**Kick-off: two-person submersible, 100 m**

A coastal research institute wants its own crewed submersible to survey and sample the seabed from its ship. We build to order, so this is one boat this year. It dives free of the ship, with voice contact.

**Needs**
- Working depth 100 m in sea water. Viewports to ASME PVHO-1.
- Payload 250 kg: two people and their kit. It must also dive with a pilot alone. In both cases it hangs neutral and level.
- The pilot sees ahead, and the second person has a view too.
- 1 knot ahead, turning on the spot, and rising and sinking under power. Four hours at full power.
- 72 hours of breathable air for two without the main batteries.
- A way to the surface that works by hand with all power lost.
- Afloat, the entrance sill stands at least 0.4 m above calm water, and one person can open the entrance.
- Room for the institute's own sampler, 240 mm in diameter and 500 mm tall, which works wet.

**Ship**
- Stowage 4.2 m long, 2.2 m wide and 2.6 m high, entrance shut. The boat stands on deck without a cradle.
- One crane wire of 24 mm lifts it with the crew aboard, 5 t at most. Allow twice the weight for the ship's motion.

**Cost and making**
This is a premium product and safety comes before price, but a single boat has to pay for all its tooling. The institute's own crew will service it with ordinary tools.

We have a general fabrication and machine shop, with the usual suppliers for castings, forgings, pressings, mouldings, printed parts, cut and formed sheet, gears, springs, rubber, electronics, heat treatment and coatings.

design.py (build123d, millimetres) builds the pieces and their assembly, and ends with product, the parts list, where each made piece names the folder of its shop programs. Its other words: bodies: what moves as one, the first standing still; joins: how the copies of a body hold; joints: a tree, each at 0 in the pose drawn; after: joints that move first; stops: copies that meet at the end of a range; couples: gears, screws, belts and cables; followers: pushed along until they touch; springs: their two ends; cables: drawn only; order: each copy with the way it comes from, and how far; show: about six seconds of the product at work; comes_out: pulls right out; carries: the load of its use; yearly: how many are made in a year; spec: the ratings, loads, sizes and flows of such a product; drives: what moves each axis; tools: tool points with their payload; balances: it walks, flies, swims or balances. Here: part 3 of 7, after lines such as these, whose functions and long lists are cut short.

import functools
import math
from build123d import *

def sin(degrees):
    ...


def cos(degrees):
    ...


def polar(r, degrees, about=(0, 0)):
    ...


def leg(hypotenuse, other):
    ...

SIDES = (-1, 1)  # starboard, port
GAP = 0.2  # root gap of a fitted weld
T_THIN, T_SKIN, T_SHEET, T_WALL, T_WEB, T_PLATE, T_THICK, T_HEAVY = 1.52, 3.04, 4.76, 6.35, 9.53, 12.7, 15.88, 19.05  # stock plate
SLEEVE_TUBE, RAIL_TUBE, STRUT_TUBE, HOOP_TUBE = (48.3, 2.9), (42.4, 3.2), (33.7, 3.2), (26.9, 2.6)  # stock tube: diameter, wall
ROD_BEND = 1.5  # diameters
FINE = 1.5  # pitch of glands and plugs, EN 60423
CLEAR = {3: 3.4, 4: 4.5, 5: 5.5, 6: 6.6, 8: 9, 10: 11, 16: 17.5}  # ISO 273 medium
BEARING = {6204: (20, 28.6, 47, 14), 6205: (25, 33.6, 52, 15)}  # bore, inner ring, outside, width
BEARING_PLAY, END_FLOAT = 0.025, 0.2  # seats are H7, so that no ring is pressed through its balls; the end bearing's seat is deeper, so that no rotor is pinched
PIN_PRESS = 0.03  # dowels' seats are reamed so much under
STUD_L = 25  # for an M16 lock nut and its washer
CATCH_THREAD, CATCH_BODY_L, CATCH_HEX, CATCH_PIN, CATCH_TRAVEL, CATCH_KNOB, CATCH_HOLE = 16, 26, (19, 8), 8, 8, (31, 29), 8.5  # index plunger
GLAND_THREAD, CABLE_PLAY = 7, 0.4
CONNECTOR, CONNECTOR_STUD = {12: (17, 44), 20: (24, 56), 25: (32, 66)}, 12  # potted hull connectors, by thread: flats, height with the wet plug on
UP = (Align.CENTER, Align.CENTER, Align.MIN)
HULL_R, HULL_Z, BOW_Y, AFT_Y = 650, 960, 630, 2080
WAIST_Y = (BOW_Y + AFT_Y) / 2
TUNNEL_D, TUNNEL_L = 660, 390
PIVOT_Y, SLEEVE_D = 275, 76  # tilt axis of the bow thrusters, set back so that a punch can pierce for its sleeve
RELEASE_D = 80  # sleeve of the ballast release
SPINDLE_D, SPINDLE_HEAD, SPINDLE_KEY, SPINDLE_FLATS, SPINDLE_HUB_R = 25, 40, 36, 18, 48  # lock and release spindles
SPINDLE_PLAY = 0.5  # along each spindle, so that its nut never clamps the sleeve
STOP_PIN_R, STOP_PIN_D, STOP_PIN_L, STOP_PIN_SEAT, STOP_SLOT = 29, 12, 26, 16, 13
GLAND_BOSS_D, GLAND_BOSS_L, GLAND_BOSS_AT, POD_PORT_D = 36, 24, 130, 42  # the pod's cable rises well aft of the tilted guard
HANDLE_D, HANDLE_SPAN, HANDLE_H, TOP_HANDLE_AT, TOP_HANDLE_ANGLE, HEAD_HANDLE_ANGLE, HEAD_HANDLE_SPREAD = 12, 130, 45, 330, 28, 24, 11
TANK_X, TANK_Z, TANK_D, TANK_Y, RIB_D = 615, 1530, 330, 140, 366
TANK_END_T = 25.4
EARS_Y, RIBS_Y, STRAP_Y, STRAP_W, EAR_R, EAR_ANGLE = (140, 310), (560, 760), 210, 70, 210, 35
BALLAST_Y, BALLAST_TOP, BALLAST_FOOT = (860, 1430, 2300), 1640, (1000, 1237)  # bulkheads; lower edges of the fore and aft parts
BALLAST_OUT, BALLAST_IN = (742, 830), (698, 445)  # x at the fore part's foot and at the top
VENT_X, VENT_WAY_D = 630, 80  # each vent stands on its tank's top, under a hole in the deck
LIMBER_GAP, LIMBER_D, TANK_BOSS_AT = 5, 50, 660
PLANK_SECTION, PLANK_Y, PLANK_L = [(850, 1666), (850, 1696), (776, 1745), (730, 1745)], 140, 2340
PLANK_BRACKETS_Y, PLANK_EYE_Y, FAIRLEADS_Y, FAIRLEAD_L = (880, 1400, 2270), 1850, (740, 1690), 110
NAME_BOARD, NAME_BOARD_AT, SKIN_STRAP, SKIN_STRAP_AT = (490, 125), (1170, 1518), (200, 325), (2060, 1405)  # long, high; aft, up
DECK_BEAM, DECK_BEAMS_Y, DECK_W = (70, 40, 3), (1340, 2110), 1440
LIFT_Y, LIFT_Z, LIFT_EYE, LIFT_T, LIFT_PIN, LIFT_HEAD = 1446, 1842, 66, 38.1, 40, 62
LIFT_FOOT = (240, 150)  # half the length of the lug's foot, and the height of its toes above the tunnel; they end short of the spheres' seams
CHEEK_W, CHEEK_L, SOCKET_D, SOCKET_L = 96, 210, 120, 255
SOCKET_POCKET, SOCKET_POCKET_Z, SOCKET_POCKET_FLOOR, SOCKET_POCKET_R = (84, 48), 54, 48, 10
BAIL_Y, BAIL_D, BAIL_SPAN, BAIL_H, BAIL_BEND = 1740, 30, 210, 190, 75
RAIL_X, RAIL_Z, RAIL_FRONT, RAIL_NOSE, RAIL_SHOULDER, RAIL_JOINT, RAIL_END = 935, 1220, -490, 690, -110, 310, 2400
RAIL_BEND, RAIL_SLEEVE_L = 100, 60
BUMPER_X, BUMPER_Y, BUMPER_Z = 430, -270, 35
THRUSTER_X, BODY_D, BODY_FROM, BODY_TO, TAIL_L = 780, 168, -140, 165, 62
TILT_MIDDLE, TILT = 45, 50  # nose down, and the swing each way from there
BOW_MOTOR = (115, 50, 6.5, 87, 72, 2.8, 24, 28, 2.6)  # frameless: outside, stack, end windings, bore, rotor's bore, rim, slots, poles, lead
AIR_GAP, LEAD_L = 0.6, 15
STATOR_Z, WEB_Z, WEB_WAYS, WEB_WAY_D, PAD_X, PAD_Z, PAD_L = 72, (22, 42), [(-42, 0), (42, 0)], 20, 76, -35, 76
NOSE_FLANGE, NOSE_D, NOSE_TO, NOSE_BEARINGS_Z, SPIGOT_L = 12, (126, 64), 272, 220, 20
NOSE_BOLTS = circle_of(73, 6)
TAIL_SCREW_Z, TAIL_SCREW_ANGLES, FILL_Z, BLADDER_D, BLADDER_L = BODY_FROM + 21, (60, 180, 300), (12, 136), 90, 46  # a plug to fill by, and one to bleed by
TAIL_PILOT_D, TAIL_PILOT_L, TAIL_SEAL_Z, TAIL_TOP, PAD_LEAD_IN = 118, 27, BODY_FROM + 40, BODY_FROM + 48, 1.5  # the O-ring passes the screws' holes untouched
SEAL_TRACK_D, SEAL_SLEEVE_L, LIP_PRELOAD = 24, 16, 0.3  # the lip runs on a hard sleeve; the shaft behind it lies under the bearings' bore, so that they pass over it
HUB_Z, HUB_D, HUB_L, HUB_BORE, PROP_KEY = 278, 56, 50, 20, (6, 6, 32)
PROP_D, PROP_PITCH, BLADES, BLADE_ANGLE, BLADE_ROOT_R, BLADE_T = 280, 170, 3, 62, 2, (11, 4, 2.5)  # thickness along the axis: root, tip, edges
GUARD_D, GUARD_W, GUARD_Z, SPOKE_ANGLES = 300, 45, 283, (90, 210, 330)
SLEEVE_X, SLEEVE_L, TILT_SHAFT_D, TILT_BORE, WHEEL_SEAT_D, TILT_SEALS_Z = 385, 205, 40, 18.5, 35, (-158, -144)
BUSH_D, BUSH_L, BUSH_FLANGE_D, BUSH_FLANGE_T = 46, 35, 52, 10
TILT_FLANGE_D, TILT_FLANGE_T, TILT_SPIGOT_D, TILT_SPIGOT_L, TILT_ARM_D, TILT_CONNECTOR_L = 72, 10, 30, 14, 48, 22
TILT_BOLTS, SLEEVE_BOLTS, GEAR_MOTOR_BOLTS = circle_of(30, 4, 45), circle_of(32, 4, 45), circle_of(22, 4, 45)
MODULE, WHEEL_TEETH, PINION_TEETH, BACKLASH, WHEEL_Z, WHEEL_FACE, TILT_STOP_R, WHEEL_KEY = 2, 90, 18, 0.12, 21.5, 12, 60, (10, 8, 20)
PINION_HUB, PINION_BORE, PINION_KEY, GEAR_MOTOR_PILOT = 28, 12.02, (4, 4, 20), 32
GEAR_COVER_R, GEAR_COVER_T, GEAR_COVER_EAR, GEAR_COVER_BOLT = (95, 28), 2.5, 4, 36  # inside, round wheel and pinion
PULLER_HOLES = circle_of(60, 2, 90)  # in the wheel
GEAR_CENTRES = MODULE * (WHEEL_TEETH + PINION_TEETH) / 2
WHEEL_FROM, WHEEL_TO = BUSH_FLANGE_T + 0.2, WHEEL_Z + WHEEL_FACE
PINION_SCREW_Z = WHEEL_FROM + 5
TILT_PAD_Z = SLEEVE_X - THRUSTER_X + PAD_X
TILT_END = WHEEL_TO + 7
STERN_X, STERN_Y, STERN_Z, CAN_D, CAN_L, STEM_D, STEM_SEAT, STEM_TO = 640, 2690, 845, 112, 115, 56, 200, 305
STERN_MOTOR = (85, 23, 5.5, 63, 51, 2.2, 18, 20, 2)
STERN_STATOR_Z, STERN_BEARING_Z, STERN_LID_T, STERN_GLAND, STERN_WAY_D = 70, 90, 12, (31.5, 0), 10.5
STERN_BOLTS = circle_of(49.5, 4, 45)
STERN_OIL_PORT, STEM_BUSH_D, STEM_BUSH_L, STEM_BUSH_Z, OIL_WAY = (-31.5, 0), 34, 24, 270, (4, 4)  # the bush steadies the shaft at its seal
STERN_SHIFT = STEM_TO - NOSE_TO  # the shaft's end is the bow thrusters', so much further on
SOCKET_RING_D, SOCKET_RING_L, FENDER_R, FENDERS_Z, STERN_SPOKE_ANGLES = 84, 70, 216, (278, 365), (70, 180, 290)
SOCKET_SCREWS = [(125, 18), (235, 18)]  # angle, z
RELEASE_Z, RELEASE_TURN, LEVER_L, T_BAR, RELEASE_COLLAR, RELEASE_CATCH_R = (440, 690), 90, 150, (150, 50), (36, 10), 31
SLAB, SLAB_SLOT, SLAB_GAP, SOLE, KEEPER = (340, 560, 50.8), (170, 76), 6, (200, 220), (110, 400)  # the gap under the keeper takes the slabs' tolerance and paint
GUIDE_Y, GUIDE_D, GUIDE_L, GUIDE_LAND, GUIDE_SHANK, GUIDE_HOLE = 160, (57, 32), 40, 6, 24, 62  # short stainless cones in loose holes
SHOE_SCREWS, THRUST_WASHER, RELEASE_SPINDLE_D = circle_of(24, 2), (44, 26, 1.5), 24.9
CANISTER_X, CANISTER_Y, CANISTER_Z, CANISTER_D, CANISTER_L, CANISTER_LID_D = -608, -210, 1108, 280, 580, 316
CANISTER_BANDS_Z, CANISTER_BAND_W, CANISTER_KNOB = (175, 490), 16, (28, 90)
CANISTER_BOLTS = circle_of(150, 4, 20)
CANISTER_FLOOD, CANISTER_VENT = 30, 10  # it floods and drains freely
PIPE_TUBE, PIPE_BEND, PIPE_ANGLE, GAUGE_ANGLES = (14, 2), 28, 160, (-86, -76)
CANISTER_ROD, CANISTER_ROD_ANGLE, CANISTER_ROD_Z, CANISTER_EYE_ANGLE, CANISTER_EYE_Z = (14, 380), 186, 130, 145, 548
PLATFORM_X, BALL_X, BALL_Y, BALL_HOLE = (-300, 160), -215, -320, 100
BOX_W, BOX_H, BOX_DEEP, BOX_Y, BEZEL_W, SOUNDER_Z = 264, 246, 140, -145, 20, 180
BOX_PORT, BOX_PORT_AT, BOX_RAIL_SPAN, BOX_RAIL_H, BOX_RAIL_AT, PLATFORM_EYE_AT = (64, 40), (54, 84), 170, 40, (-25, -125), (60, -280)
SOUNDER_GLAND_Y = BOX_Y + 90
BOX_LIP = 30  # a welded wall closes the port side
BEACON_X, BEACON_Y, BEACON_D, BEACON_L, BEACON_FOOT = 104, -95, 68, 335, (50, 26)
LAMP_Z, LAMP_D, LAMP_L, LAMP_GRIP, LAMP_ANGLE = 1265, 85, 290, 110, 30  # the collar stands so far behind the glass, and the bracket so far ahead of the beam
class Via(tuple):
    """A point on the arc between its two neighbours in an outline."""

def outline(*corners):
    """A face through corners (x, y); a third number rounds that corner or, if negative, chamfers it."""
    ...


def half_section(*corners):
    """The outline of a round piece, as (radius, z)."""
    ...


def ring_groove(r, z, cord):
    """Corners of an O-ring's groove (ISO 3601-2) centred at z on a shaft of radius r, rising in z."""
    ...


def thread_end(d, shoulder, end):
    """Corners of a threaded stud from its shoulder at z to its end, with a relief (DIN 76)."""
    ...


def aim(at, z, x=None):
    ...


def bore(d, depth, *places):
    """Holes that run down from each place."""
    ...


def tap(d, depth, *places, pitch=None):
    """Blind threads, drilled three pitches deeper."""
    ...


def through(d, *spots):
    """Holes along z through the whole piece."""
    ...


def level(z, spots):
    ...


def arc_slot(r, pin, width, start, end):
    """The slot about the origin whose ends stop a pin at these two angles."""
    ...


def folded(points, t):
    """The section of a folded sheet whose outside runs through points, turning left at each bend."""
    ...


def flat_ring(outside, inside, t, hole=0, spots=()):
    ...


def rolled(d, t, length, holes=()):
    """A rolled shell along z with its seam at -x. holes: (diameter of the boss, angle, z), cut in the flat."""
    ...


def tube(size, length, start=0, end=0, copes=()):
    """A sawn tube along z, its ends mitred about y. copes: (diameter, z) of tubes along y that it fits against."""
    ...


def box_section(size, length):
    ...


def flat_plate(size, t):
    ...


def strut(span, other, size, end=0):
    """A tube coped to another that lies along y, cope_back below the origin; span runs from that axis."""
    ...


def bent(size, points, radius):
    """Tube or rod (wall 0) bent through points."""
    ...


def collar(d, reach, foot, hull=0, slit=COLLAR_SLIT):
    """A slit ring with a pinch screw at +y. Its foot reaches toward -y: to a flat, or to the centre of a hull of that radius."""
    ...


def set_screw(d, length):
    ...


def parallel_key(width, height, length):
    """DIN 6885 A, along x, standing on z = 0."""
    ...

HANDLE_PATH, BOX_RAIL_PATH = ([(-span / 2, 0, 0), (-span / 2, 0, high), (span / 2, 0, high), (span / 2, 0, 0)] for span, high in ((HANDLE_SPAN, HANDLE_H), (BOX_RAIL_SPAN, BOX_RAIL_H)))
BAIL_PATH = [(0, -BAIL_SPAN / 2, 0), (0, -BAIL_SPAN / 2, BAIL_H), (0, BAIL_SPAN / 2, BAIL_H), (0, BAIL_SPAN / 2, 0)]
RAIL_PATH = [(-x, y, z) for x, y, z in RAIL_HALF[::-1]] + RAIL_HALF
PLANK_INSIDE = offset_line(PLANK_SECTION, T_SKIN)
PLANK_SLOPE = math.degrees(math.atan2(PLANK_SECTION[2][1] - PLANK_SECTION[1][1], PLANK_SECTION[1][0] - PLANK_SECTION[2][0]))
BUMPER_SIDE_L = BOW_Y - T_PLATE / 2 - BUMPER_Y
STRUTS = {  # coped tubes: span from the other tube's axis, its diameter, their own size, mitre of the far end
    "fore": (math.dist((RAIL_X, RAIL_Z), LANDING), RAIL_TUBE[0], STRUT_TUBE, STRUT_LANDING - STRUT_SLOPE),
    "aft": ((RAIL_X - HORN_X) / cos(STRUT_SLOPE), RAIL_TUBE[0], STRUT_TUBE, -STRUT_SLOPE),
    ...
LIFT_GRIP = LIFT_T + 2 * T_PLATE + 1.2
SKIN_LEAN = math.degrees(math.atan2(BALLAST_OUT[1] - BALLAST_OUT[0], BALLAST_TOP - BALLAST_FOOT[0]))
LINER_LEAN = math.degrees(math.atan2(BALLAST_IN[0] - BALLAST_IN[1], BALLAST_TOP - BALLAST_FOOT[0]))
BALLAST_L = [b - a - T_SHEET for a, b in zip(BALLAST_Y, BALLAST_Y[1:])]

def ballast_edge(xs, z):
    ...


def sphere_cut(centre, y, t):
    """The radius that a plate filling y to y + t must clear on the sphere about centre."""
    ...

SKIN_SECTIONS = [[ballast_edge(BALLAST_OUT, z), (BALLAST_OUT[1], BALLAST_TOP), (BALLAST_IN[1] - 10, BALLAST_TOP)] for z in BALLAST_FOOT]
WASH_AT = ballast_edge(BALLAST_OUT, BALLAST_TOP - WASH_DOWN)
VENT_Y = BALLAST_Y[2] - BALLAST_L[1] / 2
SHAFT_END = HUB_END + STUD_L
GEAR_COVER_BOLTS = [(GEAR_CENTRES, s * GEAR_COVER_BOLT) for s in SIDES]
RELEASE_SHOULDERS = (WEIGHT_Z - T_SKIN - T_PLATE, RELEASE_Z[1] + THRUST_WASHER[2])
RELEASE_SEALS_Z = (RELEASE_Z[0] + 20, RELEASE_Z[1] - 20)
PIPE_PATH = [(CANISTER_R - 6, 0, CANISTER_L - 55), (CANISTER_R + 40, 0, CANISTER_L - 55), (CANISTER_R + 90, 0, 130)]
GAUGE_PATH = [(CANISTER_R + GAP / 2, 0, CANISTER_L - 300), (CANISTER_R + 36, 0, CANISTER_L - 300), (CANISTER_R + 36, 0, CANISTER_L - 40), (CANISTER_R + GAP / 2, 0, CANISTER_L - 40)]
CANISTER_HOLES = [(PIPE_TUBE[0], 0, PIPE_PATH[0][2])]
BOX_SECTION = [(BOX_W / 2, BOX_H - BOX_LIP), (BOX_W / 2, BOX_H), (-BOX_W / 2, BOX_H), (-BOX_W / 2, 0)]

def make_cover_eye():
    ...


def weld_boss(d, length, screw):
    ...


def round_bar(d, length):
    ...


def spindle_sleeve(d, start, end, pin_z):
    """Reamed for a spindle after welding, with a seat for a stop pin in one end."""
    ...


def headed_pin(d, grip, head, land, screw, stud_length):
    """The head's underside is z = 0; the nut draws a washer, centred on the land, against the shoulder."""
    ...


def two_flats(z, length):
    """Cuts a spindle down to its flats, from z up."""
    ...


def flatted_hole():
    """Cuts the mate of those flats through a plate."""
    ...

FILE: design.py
def make_eared_rib():
    ears = [90 + s * EAR_ANGLE for s in SIDES]
    with BuildPart() as rib:
        with BuildSketch():
            Circle(RIB_D / 2)
            for angle in ears:
                with Locations(Rot(0, 0, angle)):
                    add(outline((0, -60), (EAR_R, -22), Via((EAR_R + 22, 0)), (EAR_R, 22), (0, 60)))
            Circle(TANK_D / 2 + GAP, mode=Mode.SUBTRACT)
        extrude(amount=T_WEB)
        through(18, *(polar(EAR_R, angle) for angle in ears))
    return rib.part


def make_tank_end():
    """Thick enough not to bend the shell at its weld."""
    return flat_ring(RIB_D, 0, TANK_END_T)


def make_tank_strap():
    return rolled(TANK_D + 2 * T_SKIN + GAP, T_SKIN, STRAP_W)


def make_tank_saddle():
    """Drawn from the hull's axis along x to the tank's."""
    off = math.hypot(TANK_X, TANK_Z - HULL_Z)
    with BuildPart() as saddle:
        with BuildSketch():
            add(outline((400, -70), (off, -45), (off, 45), (400, 70)))
            Circle(sphere_cut(BOW_Y, STRAP_Y + STRAP_W / 2, T_WEB), mode=Mode.SUBTRACT)
            with Locations((off, 0)):
                Circle(TANK_D / 2 + T_SKIN + GAP, mode=Mode.SUBTRACT)
        extrude(amount=T_WEB)
    return saddle.part


def bulkhead(inboard, radius, *lower_edge, limber=False):
    with BuildPart() as plate:
        with BuildSketch():
            add(outline((BALLAST_OUT[1], BALLAST_TOP, 6), (inboard, BALLAST_TOP, 10), *lower_edge))
            with Locations((0, HULL_Z)):
                Circle(radius, mode=Mode.SUBTRACT)
        extrude(amount=T_SHEET)
        if limber:
            through(LIMBER_D, (WASH_AT[0] - 100, BALLAST_TOP - T_SKIN - LIMBER_GAP - LIMBER_D / 2))  # the two parts vent as one
    return plate.part


def make_fore_bulkhead():
    return bulkhead(300, sphere_cut(BOW_Y, BALLAST_Y[0], T_SHEET), (300, BALLAST_FOOT[0]), SKIN_SECTIONS[0][0])


def make_middle_bulkhead():
    return bulkhead(200, TUNNEL_D / 2 + GAP / 2, (200, 1130), (590, BALLAST_FOOT[1] - 10), (BALLAST_IN[0] - 10, BALLAST_FOOT[0]), SKIN_SECTIONS[0][0], limber=True)


def make_aft_bulkhead():
    low = RAIL_Z - 25
    return bulkhead(BALLAST_IN[1] - 10, sphere_cut(AFT_Y, BALLAST_Y[2], T_SHEET), (BALLAST_IN[1] - 10, low), ballast_edge(BALLAST_OUT, low))


def make_fore_tank_skin():
    with BuildPart() as skin:
        extrude(folded(SKIN_SECTIONS[0], T_SKIN), BALLAST_L[0])
    return skin.part


def make_aft_tank_skin():
    with BuildPart() as skin:
        extrude(folded(SKIN_SECTIONS[1], T_SKIN), BALLAST_L[1])
        bore(GLAND_BOSS_D + 2 * GAP, 2 * T_SKIN, aim((*WASH_AT, BALLAST_L[1] / 2), (*polar(1, -SKIN_LEAN), 0)) * Pos(0, 0, 1))
        bore(GLAND_BOSS_D + 2 * GAP, T_SKIN, aim((VENT_X, BALLAST_TOP, BALLAST_L[1] / 2), (0, 1, 0)))
    return skin.part


def make_name_board():
    return flat_plate(NAME_BOARD, T_SKIN)


def make_skin_strap():
    return flat_plate(SKIN_STRAP, T_SKIN)


def liner(part):
    """The inboard wall of a ballast tank, drawn from its upper edge down; the tank floods through its open bottom."""
    with BuildPart() as wall:
        Box((BALLAST_TOP - T_SKIN - BALLAST_FOOT[part]) / cos(LINER_LEAN) - 2, BALLAST_L[part], T_SKIN, align=(Align.MIN, Align.CENTER, Align.MAX))
    return wall.part


def make_fore_tank_liner():
    return liner(0)


def make_aft_tank_liner():
    return liner(1)


def make_wash_plug():
    """Unscrewed by hand, to hose the salt out of the tank."""
    with BuildPart() as plug:
        revolve(half_section((0, -10), (10, -10), (10, 0), (16, 0), (16, 10), (30, 14, 3), (30, 44, 8), (0, 44)), Axis.Z)
    return plug.part


def make_vent_valve():
    with BuildPart() as valve:
        revolve(half_section((0, -10), (10, -10), (10, 0), (16, 0), (16, 10), (30, 10, -2), (30, 44, 6), (0, 44)), Axis.Z)
    return valve.part


def make_plank():
    with BuildPart() as plank:
        extrude(folded(PLANK_SECTION, T_SKIN), PLANK_L)
    return plank.part


def plank_support(*foot):
    _, outer, ridge, inner = PLANK_INSIDE
    with BuildPart() as bracket:
        extrude(outline((outer[0] - 3, outer[1] - 8), (outer[0] - 8, outer[1] + 8 * sin(PLANK_SLOPE) / cos(PLANK_SLOPE)), (*ridge, 10), (inner[0] + 5, inner[1]), *foot), T_WALL)
    return bracket.part


def make_plank_bracket():
    return plank_support((PLANK_SECTION[3][0] + 5, BALLAST_TOP), (BALLAST_OUT[1] - 5, BALLAST_TOP))


def make_plank_stay():
    return plank_support(*(polar(TANK_D / 2 + 8, angle, (TANK_X, TANK_Z)) for angle in (46, 28)))


def make_fairlead():
    """For a handling line, under the plank's edge."""
    return box_section(DECK_BEAM, FAIRLEAD_L)


def make_deck_beam():
    return box_section(DECK_BEAM, DECK_W)


def make_deck_plate():
    fore, aft, half, slot = DECK_BEAMS_Y[0], DECK_BEAMS_Y[1] + DECK_BEAM[1], DECK_W / 2, LIFT_T / 2 + 3
    with BuildPart() as deck:
        extrude(outline((-half, fore, 10), (-slot, fore), (-slot, LIFT_Y + LIFT_EYE + 6, 3), (slot, LIFT_Y + LIFT_EYE + 6, 3), (slot, fore), (half, fore, 10), (half, aft, 10), (-half, aft, 10)), T_SHEET)
        through(VENT_WAY_D, *((s * VENT_X, VENT_Y) for s in SIDES))
    return deck.part


def make_bail():
    return bent((BAIL_D, 0), BAIL_PATH, BAIL_BEND)


def make_lifting_lug():
    """Drawn as (aft, up); it stands on the tunnel, with a toe on each sphere."""
    foot, front, back, root = HULL_Z + TUNNEL_D / 2 + GAP / 2, LIFT_Y - LIFT_EYE, LIFT_Y + LIFT_EYE, BALLAST_TOP - 60
    fore, aft, toe = WAIST_Y - LIFT_FOOT[0], WAIST_Y + LIFT_FOOT[0], foot + LIFT_FOOT[1]
    with BuildPart() as lug:
        with BuildSketch():
            add(outline((fore, foot), (aft, foot), (aft, toe, 20), (back, root, 80), (back, LIFT_Z), Via((LIFT_Y, LIFT_Z + LIFT_EYE)), (front, LIFT_Z),
                        (front, root, 80), (fore, toe, 20)))
            with Locations((BOW_Y, HULL_Z), (AFT_Y, HULL_Z)):
                Circle(HULL_R + GAP / 2, mode=Mode.SUBTRACT)
        extrude(amount=LIFT_T)
        through(LIFT_PIN + 0.5, (LIFT_Y, LIFT_Z))
    return lug.part


def make_link_cheek():
    with BuildPart() as cheek:
        extrude(outline((-CHEEK_W / 2, 0), Via((0, -CHEEK_W / 2)), (CHEEK_W / 2, 0), (CHEEK_W / 3, CHEEK_L / 2, 200), (CHEEK_W / 2 - 4, CHEEK_L), (4 - CHEEK_W / 2, CHEEK_L), (-CHEEK_W / 3, CHEEK_L / 2, 200)), T_PLATE)
        through(LIFT_PIN + 0.5, (0, 0))
    return cheek.part


def make_rope_socket():
    """The crane's wire is cast into its cone."""
    with BuildPart() as socket:
        revolve(half_section((30, 0), (SOCKET_D / 2, 0, -4), (SOCKET_D / 2, 0.45 * SOCKET_L, 150), (32, SOCKET_L, -3), (12.5, SOCKET_L), (12.5, 110)), Axis.Z)
        with BuildSketch(*(Plane(radial(Pos(), SOCKET_POCKET_FLOOR, 90 * s, SOCKET_POCKET_Z)) for s in SIDES)):
            RectangleRounded(*SOCKET_POCKET, SOCKET_POCKET_R)
        extrude(amount=SOCKET_D, mode=Mode.SUBTRACT)
    return socket.part


def make_lifting_pin():
    return headed_pin(LIFT_PIN, LIFT_GRIP, LIFT_HEAD, 21.6, 20, 31)


# ---- Rail and bumper ----

def make_bow_rail():
    return bent(RAIL_TUBE, RAIL_PATH, RAIL_BEND)


def make_side_rail():
    return tube(RAIL_TUBE, RAIL_END - RAIL_JOINT)


def make_rail_sleeve():
    return tube(SLEEVE_TUBE, RAIL_SLEEVE_L)


def make_rail_cap():
    return flat_ring(RAIL_TUBE[0], 0, T_SKIN)


def make_fore_strut():
    return strut(*STRUTS["fore"])


def make_aft_strut():
    return strut(*STRUTS["aft"])


def make_rail_tie():
    return strut(*STRUTS["tie"])


def make_stanchion():
    return strut(*STRUTS["stanchion"])


def make_bumper_bar():
    return tube(STRUT_TUBE, 2 * BUMPER_X, start=45, end=-45)


def make_bumper_side():
    return tube(STRUT_TUBE, BUMPER_SIDE_L, start=45)


def make_bumper_hanger():
    return strut(*STRUTS["hanger"])


def make_bumper_stay():
    return strut(*STRUTS["stay"])


# ---- Thrusters ----

def motor_stack(motor):
    """The laminations of a frameless motor; its leads leave at +z."""
    outside, stack, _, inside, _, _, slots, _, _ = motor
    with BuildPart() as laminations:
        add(flat_ring(outside, inside, stack))
        with PolarLocations(inside / 2, slots):
            Box(2.4, 1.2, stack, align=UP, mode=Mode.SUBTRACT)  # slot mouths between the teeth
    return laminations.part


def motor_windings(motor):
    outside, stack, tall, inside, _, rim, slots, _, _ = motor
    inner, outer = inside / 2 + 1.3, outside / 2 - rim
    with BuildPart() as windings:
        for foot, end in ((0, -tall), (stack, stack + tall)):
            revolve(half_section((inner, foot), (outer, foot), (outer, end, -0.3 * tall), (inner, end, -0.3 * tall)), Axis.Z)
            with Locations((0, 0, end)), PolarLocations((outer + inner) / 2, slots):
                Box(outer - inner + 2, 0.5 + outside / 150, tall * 1.5, mode=Mode.SUBTRACT)  # between the coils
    return windings.part


def motor_rotor(motor):
    _, stack, _, inside, hole, _, _, poles, _ = motor
    outer = inside / 2 - AIR_GAP
    with BuildPart() as rotor, Locations((0, 0, stack / 2)):
        Cylinder(outer, stack + 4)
        Cylinder(hole / 2, stack + 4, mode=Mode.SUBTRACT)
        with PolarLocations(outer, poles):
            Box((outer - hole / 2) * 1.1, 0.5, stack + 4, mode=Mode.SUBTRACT)  # between the magnets
    return rotor.part


def lead_radius(motor):
    return (motor[0] / 2 - motor[5] + motor[3] / 2 + 1.3) / 2


def motor_leads(motor):
    """Three phase leads, and the board of the Hall sensors."""
    outside, stack, tall, inside, _, _, slots, poles, wire = motor
    top, mid = stack + tall, lead_radius(motor)
    with BuildPart() as leads:
        with Locations((0, 0, top)):
            add(flat_ring(2 * mid + 4, inside + 0.8, 1.2))
            Box(outside, outside, 9, align=(Align.MAX, Align.CENTER, Align.CENTER), mode=Mode.SUBTRACT)
        for k in (-1, 0, 1):
            with Locations((*polar(mid, 180 + (k + 0.5) * 360 / slots), top)):
                Cylinder(wire / 2, LEAD_L, align=UP)
            with Locations(Rot(0, 0, k * 240 / poles) * Pos(inside / 2 + 0.65, 0, stack + 0.2)):
                Box(1, 2.8, tall + 0.8, align=UP)
        with Locations((mid, 0, top)), GridLocations(0, 1.4, 1, 5):
            Box(1.2, 1.2, 2.5, align=UP)
    return leads.part


@functools.cache
def make_shaft_seal():
    """24 x 40 x 7; its lip faces +z, toward the oil."""
    with BuildPart() as seal:
        revolve(half_section((19.5, 0), (20, 0.7), (20, 6.3), (19.5, 7), (18, 7), (17.9, 2), (14.1, 2), (14.7, 6.2), (13.6, 6.6), (SEAL_TRACK_D / 2 - LIP_PRELOAD, 5), (13.4, 2), (13.5, 0)), Axis.Z)
    return seal.part


def make_seal_sleeve():
    """Bonded on the shaft; the propeller's nut draws it against the shoulder."""
    with BuildPart() as sleeve:
        revolve(half_section((HUB_BORE / 2, 0), (SEAL_TRACK_D / 2, 0, -0.5), (SEAL_TRACK_D / 2, SEAL_SLEEVE_L, -0.5), (HUB_BORE / 2, SEAL_SLEEVE_L)), Axis.Z)
    return sleeve.part

def make_thruster_housing():
    seat, relief, outer, (web, floor) = BOW_MOTOR[0] / 2 + 0.025, BOW_MOTOR[0] / 2 - 1.75, BODY_D / 2, WEB_Z
    bearing, ledge = (BEARING[6204][2] + BEARING_PLAY) / 2, WEB_Z[1] - BEARING[6204][3] - END_FLOAT
    with BuildPart() as housing:
        revolve(half_section((TAIL_PILOT_D / 2, BODY_FROM, -1), (outer, BODY_FROM, -0.5), (outer, BODY_TO, -0.5), (seat, BODY_TO, -1), (seat, STATOR_Z), (relief, STATOR_Z), (relief, floor, 2),
                             (bearing, floor, -0.5), (bearing, ledge), (bearing - 3, ledge), (bearing - 3, web), (seat, web, 2),
                             (seat, BODY_FROM + TAIL_PILOT_L + 5), (TAIL_PILOT_D / 2, BODY_FROM + TAIL_PILOT_L)), Axis.Z)
        with Locations((PAD_X, 0, PAD_Z)):
            Box(BODY_D, BODY_D, PAD_L, align=(Align.MIN, Align.CENTER, Align.CENTER), mode=Mode.SUBTRACT)
        pad = radial(Pos(), PAD_X, 0, PAD_Z)
        with Locations(pad):
            CounterSinkHole(TILT_SPIGOT_D / 2, TILT_SPIGOT_D / 2 + PAD_LEAD_IN, PAD_X / 2, 90)
        tap(6, 12, *(pad * Pos(*p) for p in TILT_BOLTS))
        tap(6, 15, *level(BODY_TO, NOSE_BOLTS))
        bore(WEB_WAY_D, floor - web, *level(floor, WEB_WAYS))  # one for the cable, one for the air to rise by
        bore(8, outer / 2, *(radial(Pos(), outer, angle, TAIL_SCREW_Z) for angle in TAIL_SCREW_ANGLES))
        bore(12, outer / 2, *(radial(Pos(), outer, 0, z) for z in FILL_Z))
    return housing.part


def make_thruster_nose():
    r, start, face = BOW_MOTOR[0] / 2 - 0.02, BODY_TO - SPIGOT_L, BODY_TO + NOSE_FLANGE
    seat, ledge = (BEARING[6205][2] + BEARING_PLAY) / 2, NOSE_BEARINGS_Z + 2 * BEARING[6205][3]
    with BuildPart() as nose:
        revolve(half_section((45, start, -1), (r, start, -1.5), *ring_groove(r, BODY_TO - SPIGOT_L / 2, 4), (r, BODY_TO), (BODY_D / 2, BODY_TO, -0.5), (BODY_D / 2, face, -1),
                             (NOSE_D[0] / 2, face), (NOSE_D[0] / 2, face + 8), (NOSE_D[1] / 2, NOSE_TO, 4), (20, NOSE_TO, -0.7), (20, NOSE_TO - 7.5), (14, NOSE_TO - 7.5), (14, ledge + 3),
                             (seat - 3, ledge + 3), (seat - 3, ledge), (seat, ledge), (seat, NOSE_BEARINGS_Z - 6), (45, face)), Axis.Z)
        through(CLEAR[6], *NOSE_BOLTS)
    return nose.part


def make_thruster_tail():
    """Three set screws hold it by the groove in its spigot; the sea reaches the bladder through its crown."""
    r, pilot, end = BOW_MOTOR[0] / 2 - 0.02, TAIL_PILOT_D / 2 - 0.05, BODY_FROM - TAIL_L
    with BuildPart() as tail:
        revolve(half_section((3, end), (BODY_D / 2, end, TAIL_L - 6), (BODY_D / 2, BODY_FROM, -0.5), (pilot, BODY_FROM), (pilot, TAIL_SCREW_Z - 4.2), (r - 3, TAIL_SCREW_Z - 4.2),
                             (r - 3, TAIL_SCREW_Z + 4.2), (r, TAIL_SCREW_Z + 4.2), *ring_groove(r, TAIL_SEAL_Z, 4), (r, TAIL_TOP, -1.5), (BLADDER_D / 2, TAIL_TOP, -1), (BLADDER_D / 2, end + 22, 12),
                             (12.5, end + 22), (12.5, end + 12), (3, end + 12)), Axis.Z)
    return tail.part


def make_bladder():
    """Keeps the oil at the sea's pressure."""
    r = BLADDER_D / 2
    with BuildPart() as cup:
        revolve(half_section((r, 0), (r, -15), (r - 8, -BLADDER_L, 10), (0, -BLADDER_L), (0, 2 - BLADDER_L), (r - 10, 2 - BLADDER_L, 8), (r - 3, -15), (r - 3, 0)), Axis.Z)
    return cup.part


def make_fill_plug():
    with BuildPart() as plug:
        add(set_screw(12, 12))
    return plug.part


def keyseat(key, r, z):
    """For a key at +x, centred on z."""
    width, height, length = key
    with BuildSketch(Plane((r - 0.6 * height, 0, z), x_dir=(0, 0, 1), z_dir=(1, 0, 0))) as slot:
        SlotOverall(length, width)
    extrude(slot.sketch, height, mode=Mode.SUBTRACT)


def propeller_shaft(motor, start, rotor_from, shoulder, bearings, shift):
    """From the 6204's journal past the rotor, and the seat of so many 6205s to that of the seal's sleeve and the propeller."""
    step, track = shoulder + bearings * BEARING[6205][3] + 2, SEAL_TRACK_D / 2 - 0.03
    journal, seat, rotor_to, hub, end = start + BEARING[6204][3] - 0.5, motor[4] / 2 - 0.015, rotor_from + motor[1] + 4, HUB_Z + shift, SHAFT_END + shift
    with BuildPart() as shaft:
        revolve(half_section((0, start), (10, start, -1), (10, journal), (13, journal), (13, rotor_from - 5), (seat + 3, rotor_from - 5, -0.5), (seat + 3, rotor_from), (seat, rotor_from),
                             (seat, rotor_to, -1), (15.5, rotor_to, 2), (15.5, shoulder), (12.5, shoulder), (12.5, step - 2), (track, step), (track, hub - SEAL_SLEEVE_L, -0.5),
                             (HUB_BORE / 2 - 0.025, hub - SEAL_SLEEVE_L), (HUB_BORE / 2 - 0.025, hub + HUB_L - 2, -0.5), *thread_end(16, hub + HUB_L - 2, end), (0, end)), Axis.Z)
        keyseat(PROP_KEY, HUB_BORE / 2, hub + HUB_L / 2 - 1)
    return shaft.part


def make_bow_shaft():
    return propeller_shaft(BOW_MOTOR, WEB_Z[1] - BEARING[6204][3] + 0.5, STATOR_Z - 2, NOSE_BEARINGS_Z, 2, 0)


def blade(hand):
    """A screw surface, thickest at the root and mid chord, cut to a fan."""
    root, tip, edge, reach = *BLADE_T, BLADE_ANGLE / 2 + 4
    with BuildPart() as piece:
        for k in range(-3, 4):
            angle, full = reach * k / 3, 1 - (k / 3) ** 2
            z, near, far = HUB_L / 2 + hand * PROP_PITCH * angle / 360, edge + 1.5 + (root - edge - 1.5) * full, edge + (tip - edge) * full
            with BuildSketch(Plane.XZ.rotated((0, 0, angle))):
                Polygon((18, z - near / 2), (PROP_D / 2 + 5, z - far / 2), (PROP_D / 2 + 5, z + far / 2), (18, z + near / 2), align=None)
        loft()
        with BuildSketch(Plane.XY.offset(-HUB_L)) as fan:
            add(outline(polar(22, -BLADE_ANGLE / 2 + 4), polar(PROP_D / 2, -BLADE_ANGLE / 2), Via((PROP_D / 2, 0)), polar(PROP_D / 2, BLADE_ANGLE / 2), polar(22, BLADE_ANGLE / 2 - 4)))
            fillet(fan.vertices().sort_by(Axis.X)[-2:], 26)
        extrude(amount=3 * HUB_L, mode=Mode.INTERSECT)
    return piece.part


def keyway(key, bore_d):
    Box(bore_d / 2 + 0.4 * key[1] + 0.3, key[0], 4 * HUB_L, align=(Align.MIN, Align.CENTER, Align.CENTER), mode=Mode.SUBTRACT)


def propeller_casting(hand):
    with BuildPart() as casting:
        Cylinder(HUB_D / 2, HUB_L, rotation=(0, 0, 60), align=UP)
        with PolarLocations(0, BLADES):
            add(blade(hand))
        fillet([e for e in casting.edges() if all(abs(math.hypot((e @ t).X, (e @ t).Y) - HUB_D / 2) < 0.01 and 1 < (e @ t).Z < HUB_L - 1 for t in (0, 0.5, 1))], BLADE_ROOT_R)
    return casting.part


def propeller(hand):
    with BuildPart() as screw:
        add(propeller_casting(hand))
        through(HUB_BORE, (0, 0))
        keyway(PROP_KEY, HUB_BORE)
    return screw.part


def make_right_propeller():
    return propeller(1)


def make_left_propeller():
    return propeller(-1)


def make_guard_band():
    return rolled(GUARD_D, T_SKIN, GUARD_W)


def make_guard_ring():
    return flat_ring(BODY_D, NOSE_D[0] + 1, T_SHEET, CLEAR[6], NOSE_BOLTS)


def make_guard_spoke():
    """Drawn as (out, forward)."""
    foot, out = BODY_TO + NOSE_FLANGE + T_SHEET, GUARD_D / 2
    with BuildPart() as spoke:
        extrude(outline((NOSE_D[0] / 2 + 3, foot), (BODY_D / 2, foot), (out + 2, GUARD_Z - 22, 20), (out + 2, GUARD_Z), (out - 10, GUARD_Z), (out - 10, GUARD_Z - 16, 10)), T_SHEET)
    return spoke.part


# ---- Tilt joint ----

def make_tilt_sleeve(stock=0):
    seat, land, relief = BUSH_D / 2 - stock, TILT_SHAFT_D / 2 + 0.05 - stock, TILT_SHAFT_D / 2 + 1.05
    with BuildPart() as sleeve:
        revolve(half_section((seat, -SLEEVE_L, -0.5 - stock), (SLEEVE_D / 2, -SLEEVE_L, -2), (SLEEVE_D / 2, 0, -0.5), (seat, 0, -0.5 - stock), (seat, -BUSH_L - 1), (relief, -BUSH_L - 1),
                             (relief, TILT_SEALS_Z[1] + 14), (land, TILT_SEALS_Z[1] + 10 - 4 * stock), (land, BUSH_L + 1 - SLEEVE_L, -1 - stock), (seat, BUSH_L + 1 - SLEEVE_L)), Axis.Z)
        if not stock:
            tap(5, 10, *SLEEVE_BOLTS)
    return sleeve.part


def make_tilt_bush():
    inside = TILT_SHAFT_D / 2
    with BuildPart() as bush:
        revolve(half_section((inside, -BUSH_L, -0.5), (BUSH_D / 2 + 0.02, -BUSH_L, -0.7), (BUSH_D / 2 + 0.02, 0), (BUSH_FLANGE_D / 2, 0), (BUSH_FLANGE_D / 2, BUSH_FLANGE_T, -0.5),
                             (inside, BUSH_FLANGE_T, -0.7)), Axis.Z)
    return bush.part


def make_tilt_shaft():
    """Hollow and dry: a connector closes its outer end, and the motor's cable twists along its bore."""
    r, spigot, seat, back = TILT_SHAFT_D / 2 - 0.05, TILT_SPIGOT_D / 2 - 0.03, WHEEL_SEAT_D / 2 - 0.025, TILT_PAD_Z + TILT_FLANGE_T
    start, shoulder, clip = TILT_PAD_Z - TILT_SPIGOT_L, -SLEEVE_L - BUSH_FLANGE_T, WHEEL_TO + 0.05
    with BuildPart() as shaft:
        revolve(half_section((TILT_BORE / 2, start), (spigot, start, -1), *ring_groove(spigot, start + 7, 3), (spigot, TILT_PAD_Z), (TILT_FLANGE_D / 2, TILT_PAD_Z, -0.5),
                             (TILT_FLANGE_D / 2, back, -0.5), (TILT_ARM_D / 2, back), (TILT_ARM_D / 2, shoulder, -0.5), (r, shoulder),
                             *(corner for z in TILT_SEALS_Z for corner in ring_groove(r, z, 3.5)), (r, WHEEL_FROM, -0.5), (seat, WHEEL_FROM),
                             (seat, clip), (16.5, clip), (16.5, clip + 1.6), (seat, clip + 1.6), (seat, TILT_END, -0.7), (TILT_BORE / 2, TILT_END, -2)), Axis.Z)
        bore(20, CONNECTOR_STUD + 2, aim((0, 0, start), (0, 0, -1)))
        bore(CLEAR[6], TILT_FLANGE_T, *(Rot(0, 0, TILT_MIDDLE) * Pos(*p, back) for p in TILT_BOLTS))
        keyseat(WHEEL_KEY, WHEEL_SEAT_D / 2, (WHEEL_FROM + WHEEL_TO) / 2)
    return shaft.part


def make_circlip():
    """DIN 471, 35 x 1.5."""
    inner, lug, back, hole, wide, gap = 16.5, 5.6, 3.9, 2.5, 5, 5
    across = (gap + wide) / 2
    with BuildPart() as clip:
        with BuildSketch() as flat:
            with Locations((0, 0.2 * back)):
                Circle(inner + 0.8 * back)
            with Locations((-across, -0.6 * inner), (across, -0.6 * inner)):
                Rectangle(wide, inner + lug, align=(Align.CENTER, Align.MAX))
            Circle(inner + lug, mode=Mode.INTERSECT)
            Circle(inner, mode=Mode.SUBTRACT)
            Rectangle(gap, inner + 2 * lug, align=(Align.CENTER, Align.MAX), mode=Mode.SUBTRACT)
            fillet(flat.vertices(), 0.15 * back)
            with Locations(*((s * across, -leg(inner + lug - hole, across)) for s in SIDES)):
                Circle(hole / 2, mode=Mode.SUBTRACT)  # for the pliers
        extrude(amount=1.5)
    return clip.part


def make_tilt_motor_plate():
    with BuildPart() as plate:
        with BuildSketch():
            SlotCenterPoint((GEAR_CENTRES / 2, 0), (0, 0), SLEEVE_D + 8)
        extrude(amount=T_WEB)
        through(BUSH_FLANGE_D + 0.1, (0, 0))
        through(GEAR_MOTOR_PILOT + 0.1, (GEAR_CENTRES, 0))
        through(STOP_PIN_D - PIN_PRESS, (TILT_STOP_R, 0))
        through(4, *GEAR_COVER_BOLTS)
        through(CLEAR[5], *SLEEVE_BOLTS, *((GEAR_CENTRES + x, y) for x, y in GEAR_MOTOR_BOLTS))
    return plate.part


def gear_outline(teeth):
    """Involute teeth of 20 degrees, the first on +x."""
    pitch = MODULE * teeth / 2
    base, root, tip = pitch * cos(20), pitch - 1.25 * MODULE, pitch + MODULE

    def half_tooth(r):
        roll = math.acos(min(base / r, 1))
        return math.degrees((math.pi * MODULE / 2 - BACKLASH) / 2 / pitch + math.tan(math.radians(20)) - math.radians(20) - math.tan(roll) + roll)

    start = max(base, root)
    middle = (start + tip) / 2
    flank = [*([(root, tuple)] if base > root else []), (start, tuple), (middle, Via), (tip, tuple)]
    return outline(*(kind(polar(r, 360 * k / teeth + hand * half_tooth(r))) for k in range(teeth) for hand in SIDES for r, kind in flank[::-hand]))


def make_tilt_wheel():
    with BuildPart() as wheel:
        extrude(Pos(0, 0, WHEEL_Z) * gear_outline(WHEEL_TEETH), WHEEL_FACE)
        with Locations((0, 0, WHEEL_FROM)):
            Cylinder(BUSH_FLANGE_D / 2, WHEEL_Z - WHEEL_FROM, align=UP)
        through(WHEEL_SEAT_D, (0, 0))
        keyway(WHEEL_KEY, WHEEL_SEAT_D)
        through(CLEAR[6], *PULLER_HOLES)
        extrude(arc_slot(TILT_STOP_R, STOP_PIN_D, STOP_SLOT, -TILT, TILT), WHEEL_TO, mode=Mode.SUBTRACT)
    return wheel.part


def make_tilt_pinion():
    with BuildPart() as pinion:
        extrude(Pos(0, 0, WHEEL_Z - 1) * gear_outline(PINION_TEETH), WHEEL_FACE + 2)
        with Locations((0, 0, WHEEL_FROM)):
            Cylinder(PINION_HUB / 2, WHEEL_Z - 1 - WHEEL_FROM, align=UP)
        through(PINION_BORE, (0, 0))
        keyway(PINION_KEY, PINION_BORE)
        bore(5, PINION_HUB / 2, radial(Pos(), PINION_HUB / 2, 180, PINION_SCREW_Z))
    return pinion.part


def make_gear_cover():
    """Keeps fingers out of the teeth; its rim stands on the motor plate."""
    deep = WHEEL_TO + 3.5 - T_WEB
    with BuildPart() as cover:
        for wall, mode in ((GEAR_COVER_T, Mode.ADD), (0, Mode.SUBTRACT)):
            with BuildSketch():
                Circle(GEAR_COVER_R[0] + wall)
                SlotCenterPoint((GEAR_CENTRES / 2, 0), (0, 0), 2 * (GEAR_COVER_R[1] + wall))
            extrude(amount=deep + wall, mode=mode)
            if wall:
                with BuildSketch(Plane.XY.shift_origin((GEAR_CENTRES, 0, 0))):
                    SlotCenterToCenter(2 * GEAR_COVER_BOLT, 14, rotation=90)
                extrude(amount=GEAR_COVER_EAR)
        through(WHEEL_SEAT_D + 3, (0, 0))
        through(CLEAR[4], *GEAR_COVER_BOLTS)
    return cover.part


def make_gear_motor():
    """Planetary, 56 mm, with a brake and an encoder; its face is z = 0."""
    with BuildPart() as motor:
        revolve(half_section((0, -185), (23, -185, 2), (23, -153.5), (26, -153.5, 1.5), (26, -61.5), (28, -61.5, -0.4), (28, 0, -0.4), (GEAR_MOTOR_PILOT / 2, 0), (GEAR_MOTOR_PILOT / 2, 4), (6.1, 4), (6.1, -10), (0, -10)), Axis.Z)
        bore(5, 10, *GEAR_MOTOR_BOLTS)
    return motor.part


def make_gear_motor_shaft():
    with BuildPart() as shaft:
        revolve(half_section((0, -10), (6, -10), (6, 32, -0.4), (0, 32)), Axis.Z)
        add(radial(Pos(), 6 - 0.6 * PINION_KEY[1], 0, 21) * parallel_key(*PINION_KEY))
    return shaft.part


# ---- Stern thrusters ----

def make_stern_body():
    seat, relief, floor = STERN_MOTOR[0] / 2 + 0.025, STERN_MOTOR[0] / 2 - 1.2, STERN_BEARING_Z - 5
    bearing, ledge = (BEARING[6205][2] + BEARING_PLAY) / 2, STERN_BEARING_Z + BEARING[6205][3]
    with BuildPart() as body:
        revolve(half_section((seat, 0, -1), (CAN_D / 2, 0, -0.5), (CAN_D / 2, CAN_L, 5), (STEM_D / 2 + 2, CAN_L, 5), (STEM_D / 2 + 2, STEM_SEAT), (STEM_D / 2 - 0.04, STEM_SEAT),
                             (STEM_D / 2 - 0.04, STEM_TO, -2), (20, STEM_TO, -0.7), (20, STEM_TO - 7.5), (STEM_BUSH_D / 2, STEM_TO - 7.5, -0.5), (STEM_BUSH_D / 2, STEM_BUSH_Z),
                             (15, STEM_BUSH_Z), (15, ledge + 3), (bearing - 3, ledge + 3), (bearing - 3, ledge), (bearing, ledge), (bearing, floor, -0.5), (relief, floor, 2), (relief, STERN_STATOR_Z),
                             (seat, STERN_STATOR_Z)), Axis.Z)
        tap(5, 12, *(aim((x, y, 0), (0, 0, -1)) for x, y in STERN_BOLTS))
    return body.part


def make_stem_bush():
    """The oil reaches the seal along its groove."""
    inside, outside = SEAL_TRACK_D / 2, STEM_BUSH_D / 2 + 0.025
    with BuildPart() as bush:
        revolve(half_section((inside, 0, -0.5), (outside, 0, -0.7), (outside, STEM_BUSH_L, -0.7), (inside, STEM_BUSH_L, -0.5)), Axis.Z)
        keyway(OIL_WAY, SEAL_TRACK_D)
    return bush.part


def make_stern_lid():
    """Drawn right way up, its face on z = 0. The can is filled with oil by the union, and bled by the plug in the middle."""
    r, bearing, end = STERN_MOTOR[0] / 2 - 0.02, (BEARING[6204][2] + BEARING_PLAY) / 2, -22
    ledge, recess = end + BEARING[6204][3] + END_FLOAT, BEARING[6204][2] / 2 - 3
    with BuildPart() as lid:
        revolve(half_section((0, ledge + 3), (recess, ledge + 3), (recess, ledge), (bearing, ledge), (bearing, end, -0.5), (r, end, -1.5), *ring_groove(r, -8, 3), (r, 0),
                             (CAN_D / 2, 0, -0.5), (CAN_D / 2, STERN_LID_T, -1), (0, STERN_LID_T)), Axis.Z)
        through(CLEAR[5], *STERN_BOLTS)
        through(STERN_WAY_D, STERN_GLAND, STERN_OIL_PORT)
        through(12, (0, 0))
        tap(12, GLAND_THREAD + 2, (*STERN_OIL_PORT, STERN_LID_T), pitch=FINE)
        tap(16, GLAND_THREAD + 2, (*STERN_GLAND, STERN_LID_T), pitch=FINE)
    return lid.part


def make_stern_shaft():
    return propeller_shaft(STERN_MOTOR, 8.5, STERN_STATOR_Z - STERN_MOTOR[1] - 2, STERN_BEARING_Z, 1, STERN_SHIFT)


def make_stern_socket():
    with BuildPart() as socket:
        revolve(half_section((STEM_D / 2, 0, -0.7), (SOCKET_RING_D / 2, 0, -2), (SOCKET_RING_D / 2, SOCKET_RING_L, -2), (STEM_D / 2, SOCKET_RING_L, -0.7)), Axis.Z)
        bore(8, SOCKET_RING_D / 2, *(radial(Pos(), SOCKET_RING_D / 2, *spot) for spot in SOCKET_SCREWS))
    return socket.part


def make_stern_arm():
    return strut(*STRUTS["stern arm"])


def make_stern_brace():
    """Drawn as (aft, up) from the arm's root."""
    with BuildPart() as brace:
        extrude(outline((0, 130), (0, 95), (380, 0), (500, 0)), T_WEB)
    return brace.part


def make_stern_spoke():
    """Drawn as (out, down); it carries the band and both fenders."""
    root, band, tip, top = SOCKET_RING_D / 2 + GAP / 2, GUARD_D / 2 + GAP / 2, FENDER_R - HOOP_TUBE[0] / 2 - GAP / 2, GUARD_Z + STERN_SHIFT
    with BuildPart() as spoke:
        extrude(outline((root, STEM_SEAT + 30), (tip, FENDERS_Z[0] - 15), (tip, FENDERS_Z[1] + 12), (tip - 20, FENDERS_Z[1] + 12), (band, top + GUARD_W - 8), (band, top - 14, 10),
                        (root, STEM_SEAT + SOCKET_RING_L - 6)), T_WALL)
    return spoke.part


def make_stern_fender():
    with BuildPart() as hoop:
        with BuildSketch(Plane.XZ):
            with Locations((FENDER_R, 0)):
                Circle(HOOP_TUBE[0] / 2)
                Circle(HOOP_TUBE[0] / 2 - HOOP_TUBE[1], mode=Mode.SUBTRACT)
        revolve(axis=Axis.Z)
    return hoop.part


# ---- Ballast release ----

def make_release_sleeve():
    with BuildPart() as sleeve:
        add(spindle_sleeve(RELEASE_D, *RELEASE_Z, RELEASE_Z[1]))
        bore(CATCH_HOLE, CATCH_TRAVEL + 2, (RELEASE_CATCH_R, 0, RELEASE_Z[1]))
    return sleeve.part


def make_release_spindle():
    """Flats and a nut at each end: the lever above, the bar that carries the weight below. The lower O-ring keeps the sea out of the bore; with the weight gone, the collar takes its thrust."""
    r, (low, top) = RELEASE_SPINDLE_D / 2, RELEASE_SHOULDERS
    upper, lower, rim, face = top + T_PLATE - 0.5, low - T_WEB + 0.5, RELEASE_COLLAR[0] / 2, RELEASE_Z[0] - SPINDLE_PLAY
    with BuildPart() as spindle:
        revolve(half_section((0, lower - STUD_L), *thread_end(16, lower, lower - STUD_L)[::-1], (r, lower, -0.5), (r, face - RELEASE_COLLAR[1]), (rim, face - RELEASE_COLLAR[1], -1),
                             (rim, face, -0.5), (r, face), *(corner for z in RELEASE_SEALS_Z for corner in ring_groove(r, z, 3)), (r, upper, -0.5),
                             *thread_end(16, upper, upper + STUD_L), (0, upper + STUD_L)), Axis.Z)
        two_flats(top, 40)
        two_flats(low - 40, 40)
    return spindle.part


def make_release_lever():
    with BuildPart() as lever:
        with BuildSketch():
            Circle(SPINDLE_HUB_R)
            add(outline((0, -24), (LEVER_L + 16, -15, 12), (LEVER_L + 16, 15, 12), (0, 24)))
            add(arc_slot(STOP_PIN_R, STOP_PIN_D, STOP_SLOT, 180 - RELEASE_TURN, 180), mode=Mode.SUBTRACT)
        extrude(amount=T_PLATE)
        flatted_hole()
        through(CATCH_THREAD, (RELEASE_CATCH_R, 0))
        through(10, (LEVER_L, 0))
    return lever.part


def make_release_bar():
    with BuildPart() as bar:
        with BuildSketch():
            SlotOverall(*T_BAR)
        extrude(amount=T_WEB)
        flatted_hole()
        through(5, *SHOE_SCREWS)
    return bar.part


def make_release_shoe():
    """Slides under the weight's sole; the lever needs about 120 N."""
    with BuildPart() as shoe:
        with BuildSketch():
            SlotOverall(*T_BAR)
        extrude(amount=T_PLATE)
        through(SPINDLE_D + 1, (0, 0))
        through(CLEAR[5], *SHOE_SCREWS)
    return shoe.part


def make_weight_keeper():
    with BuildPart() as keeper:
        with BuildSketch():
            RectangleRounded(*KEEPER, 20)
        extrude(amount=T_PLATE)
        through(RELEASE_D + 2 * GAP, (0, 0))
        through(GUIDE_SHANK + 2 * GAP, (0, -GUIDE_Y), (0, GUIDE_Y))
    return keeper.part


def make_weight_guide():
    """Keeps the weight from turning with the bar, and draws away from its hole after 6 mm of its fall."""
    root, tip = GUIDE_D
    with BuildPart() as guide:
        revolve(half_section((0, -GUIDE_L), (tip / 2, -GUIDE_L), (root / 2, -SLAB_GAP - GUIDE_LAND), (root / 2, 0), (GUIDE_SHANK / 2, 0), (GUIDE_SHANK / 2, T_PLATE, -1), (0, T_PLATE)), Axis.Z)
    return guide.part


def make_weight_sole():
    with BuildPart() as sole:
        with BuildSketch():
            RectangleRounded(*SOLE, 10)
            SlotOverall(*SLAB_SLOT, rotation=90, mode=Mode.SUBTRACT)
        extrude(amount=T_SKIN)
    return sole.part


def make_drop_weight():
    """One of its two slabs."""
    with BuildPart() as weight:
        with BuildSketch():
            RectangleRounded(*SLAB[:2], 40)
            SlotOverall(*SLAB_SLOT, rotation=90, mode=Mode.SUBTRACT)
        extrude(amount=SLAB[2])
        through(GUIDE_HOLE, (0, -GUIDE_Y), (0, GUIDE_Y))
    return weight.part


# ---- On the bow ----

def make_canister_shell():
    return rolled(CANISTER_D, T_THIN, CANISTER_L, CANISTER_HOLES)


def make_canister_bottom():
    return flat_ring(CANISTER_D, CANISTER_FLOOD, T_SKIN)


def make_canister_flange():
    return flat_ring(CANISTER_LID_D, CANISTER_D + GAP, T_WALL, 5, CANISTER_BOLTS)


def make_canister_band():
    return rolled(CANISTER_D + 2 * T_SKIN + GAP, T_SKIN, CANISTER_BAND_W)


def make_canister_lid():
    with BuildPart() as lid:
        add(flat_ring(CANISTER_LID_D, 0, T_SHEET, CLEAR[5], CANISTER_BOLTS))
        through(CANISTER_VENT, (0, CANISTER_KNOB[0]))
    return lid.part


def make_canister_knob():
    return round_bar(*CANISTER_KNOB)


def make_canister_pipe():
    return bent(PIPE_TUBE, PIPE_PATH, PIPE_BEND)


def make_canister_handle():
    return bent((HANDLE_D, 0), GAUGE_PATH, ROD_BEND * HANDLE_D)


def make_canister_rod():
    return round_bar(*CANISTER_ROD)


def make_canister_eye():
    return make_cover_eye()


def make_canister_collar():
    return collar(CANISTER_D, CANISTER_Y - RAIL_FRONT - RAIL_TUBE[0] / 2 - GAP / 2, 56)


def make_bow_platform():
    """Drawn in plan; it spans from the rail to the sphere."""
    (left, right), front = PLATFORM_X, RAIL_FRONT + RAIL_TUBE[0] / 2
    with BuildPart() as platform:
        with BuildSketch():
            add(outline((left, front), (right, front), (right, 120), (-right, 120), (-right, BALL_Y + 130, 30), (left, BALL_Y + 80, 30)))
            with Locations((0, BOW_Y)):
                Circle(sphere_cut(HULL_Z, RAIL_Z - T_SHEET, T_SHEET), mode=Mode.SUBTRACT)
        extrude(amount=T_SHEET)
        through(BALL_HOLE, (BALL_X, BALL_Y))
        through(20, (0, SOUNDER_GLAND_Y))
    return platform.part


def make_platform_gusset():
    """Drawn as (aft, up) from the platform."""
    with BuildPart() as gusset:
        extrude(outline((RAIL_FRONT + 30, 0), (BOX_Y + 60, 0), (BOX_Y + 60, 125), (BOX_Y, 125), (RAIL_FRONT + 30, 25)), T_SHEET)
    return gusset.part


def make_sounder_box():
    with BuildPart() as box:
        extrude(folded(BOX_SECTION, T_SKIN), BOX_DEEP)
        bore(10, T_SKIN, aim((BEACON_X, BOX_H, BOX_Y + BOX_DEEP - BEACON_Y), (0, 1, 0)))
    return box.part


def make_sounder_wall():
    with BuildPart() as wall:
        Box(BOX_DEEP, BOX_H - BOX_LIP, T_SKIN, align=Align.MIN)
    return wall.part


def make_sounder_plate():
    with BuildPart() as plate:
        extrude(outline((-BOX_W / 2, 0), (BOX_W / 2, 0), (BOX_W / 2, BOX_H, 7), (-BOX_W / 2, BOX_H, 7)), T_SHEET)
        through(20, (0, SOUNDER_Z))
        through(BOX_PORT[1], BOX_PORT_AT)
    return plate.part


def make_box_port():
    return flat_ring(*BOX_PORT, T_WEB)


def make_box_rail():
    return bent((HANDLE_D, 0), BOX_RAIL_PATH, ROD_BEND * HANDLE_D)


def make_sounder_bezel():
    with BuildPart() as bezel:
        with BuildSketch():
            with Locations((0, BOX_H / 2)):
                RectangleRounded(BOX_W, BOX_H, 7)
                RectangleRounded(BOX_W - 2 * BEZEL_W, BOX_H - 2 * BEZEL_W, 7, mode=Mode.SUBTRACT)
        extrude(amount=T_PLATE)
    return bezel.part


def make_echo_sounder():
    with BuildPart() as sounder:
        revolve(half_section((0, -14), (10, -14), (10, 0), (32, 0), (32, 26, 8), (0, 26)), Axis.Z)
    return sounder.part


def make_beacon_foot():
    return weld_boss(*BEACON_FOOT, 20)


def make_beacon():
    """A strobe under a glass, in a wire cage."""
    r, shoulder = BEACON_D / 2, BEACON_L - 90
    with BuildPart() as beacon:
        revolve(half_section((0, -18), (10, -18), (10, 0), (r, 0, -2), *(corner for z in (40, 110) for corner in ((r, z), (r + 2, z), (r + 2, z + 14), (r, z + 14))), (r, shoulder - 20),
                             (r + 8, shoulder - 20), (r + 8, shoulder), (22, shoulder), (22, shoulder + 55, 18), (0, shoulder + 55)), Axis.Z)
        cage = outline((r + 6, shoulder), (r + 6, BEACON_L, r), (-r - 6, BEACON_L, r), (-r - 6, shoulder), (-r, shoulder), (-r, BEACON_L - 6, r - 6), (r, BEACON_L - 6, r - 6), (r, shoulder))
        for plane in (Plane.XZ, Plane.YZ):
            extrude(plane * cage, 3, both=True)
    return beacon.part


def make_lamp():
    """Its glass is z = 0, looking along +z."""
    r = LAMP_D / 2
    with BuildPart() as lamp:
        revolve(half_section((0, -LAMP_L), (r, -LAMP_L, 20), (r, -30), (r + 4, -30), (r + 4, 0, -2), (r - 6, 0), (r - 8, -6), (0, -6)), Axis.Z)
    return lamp.part
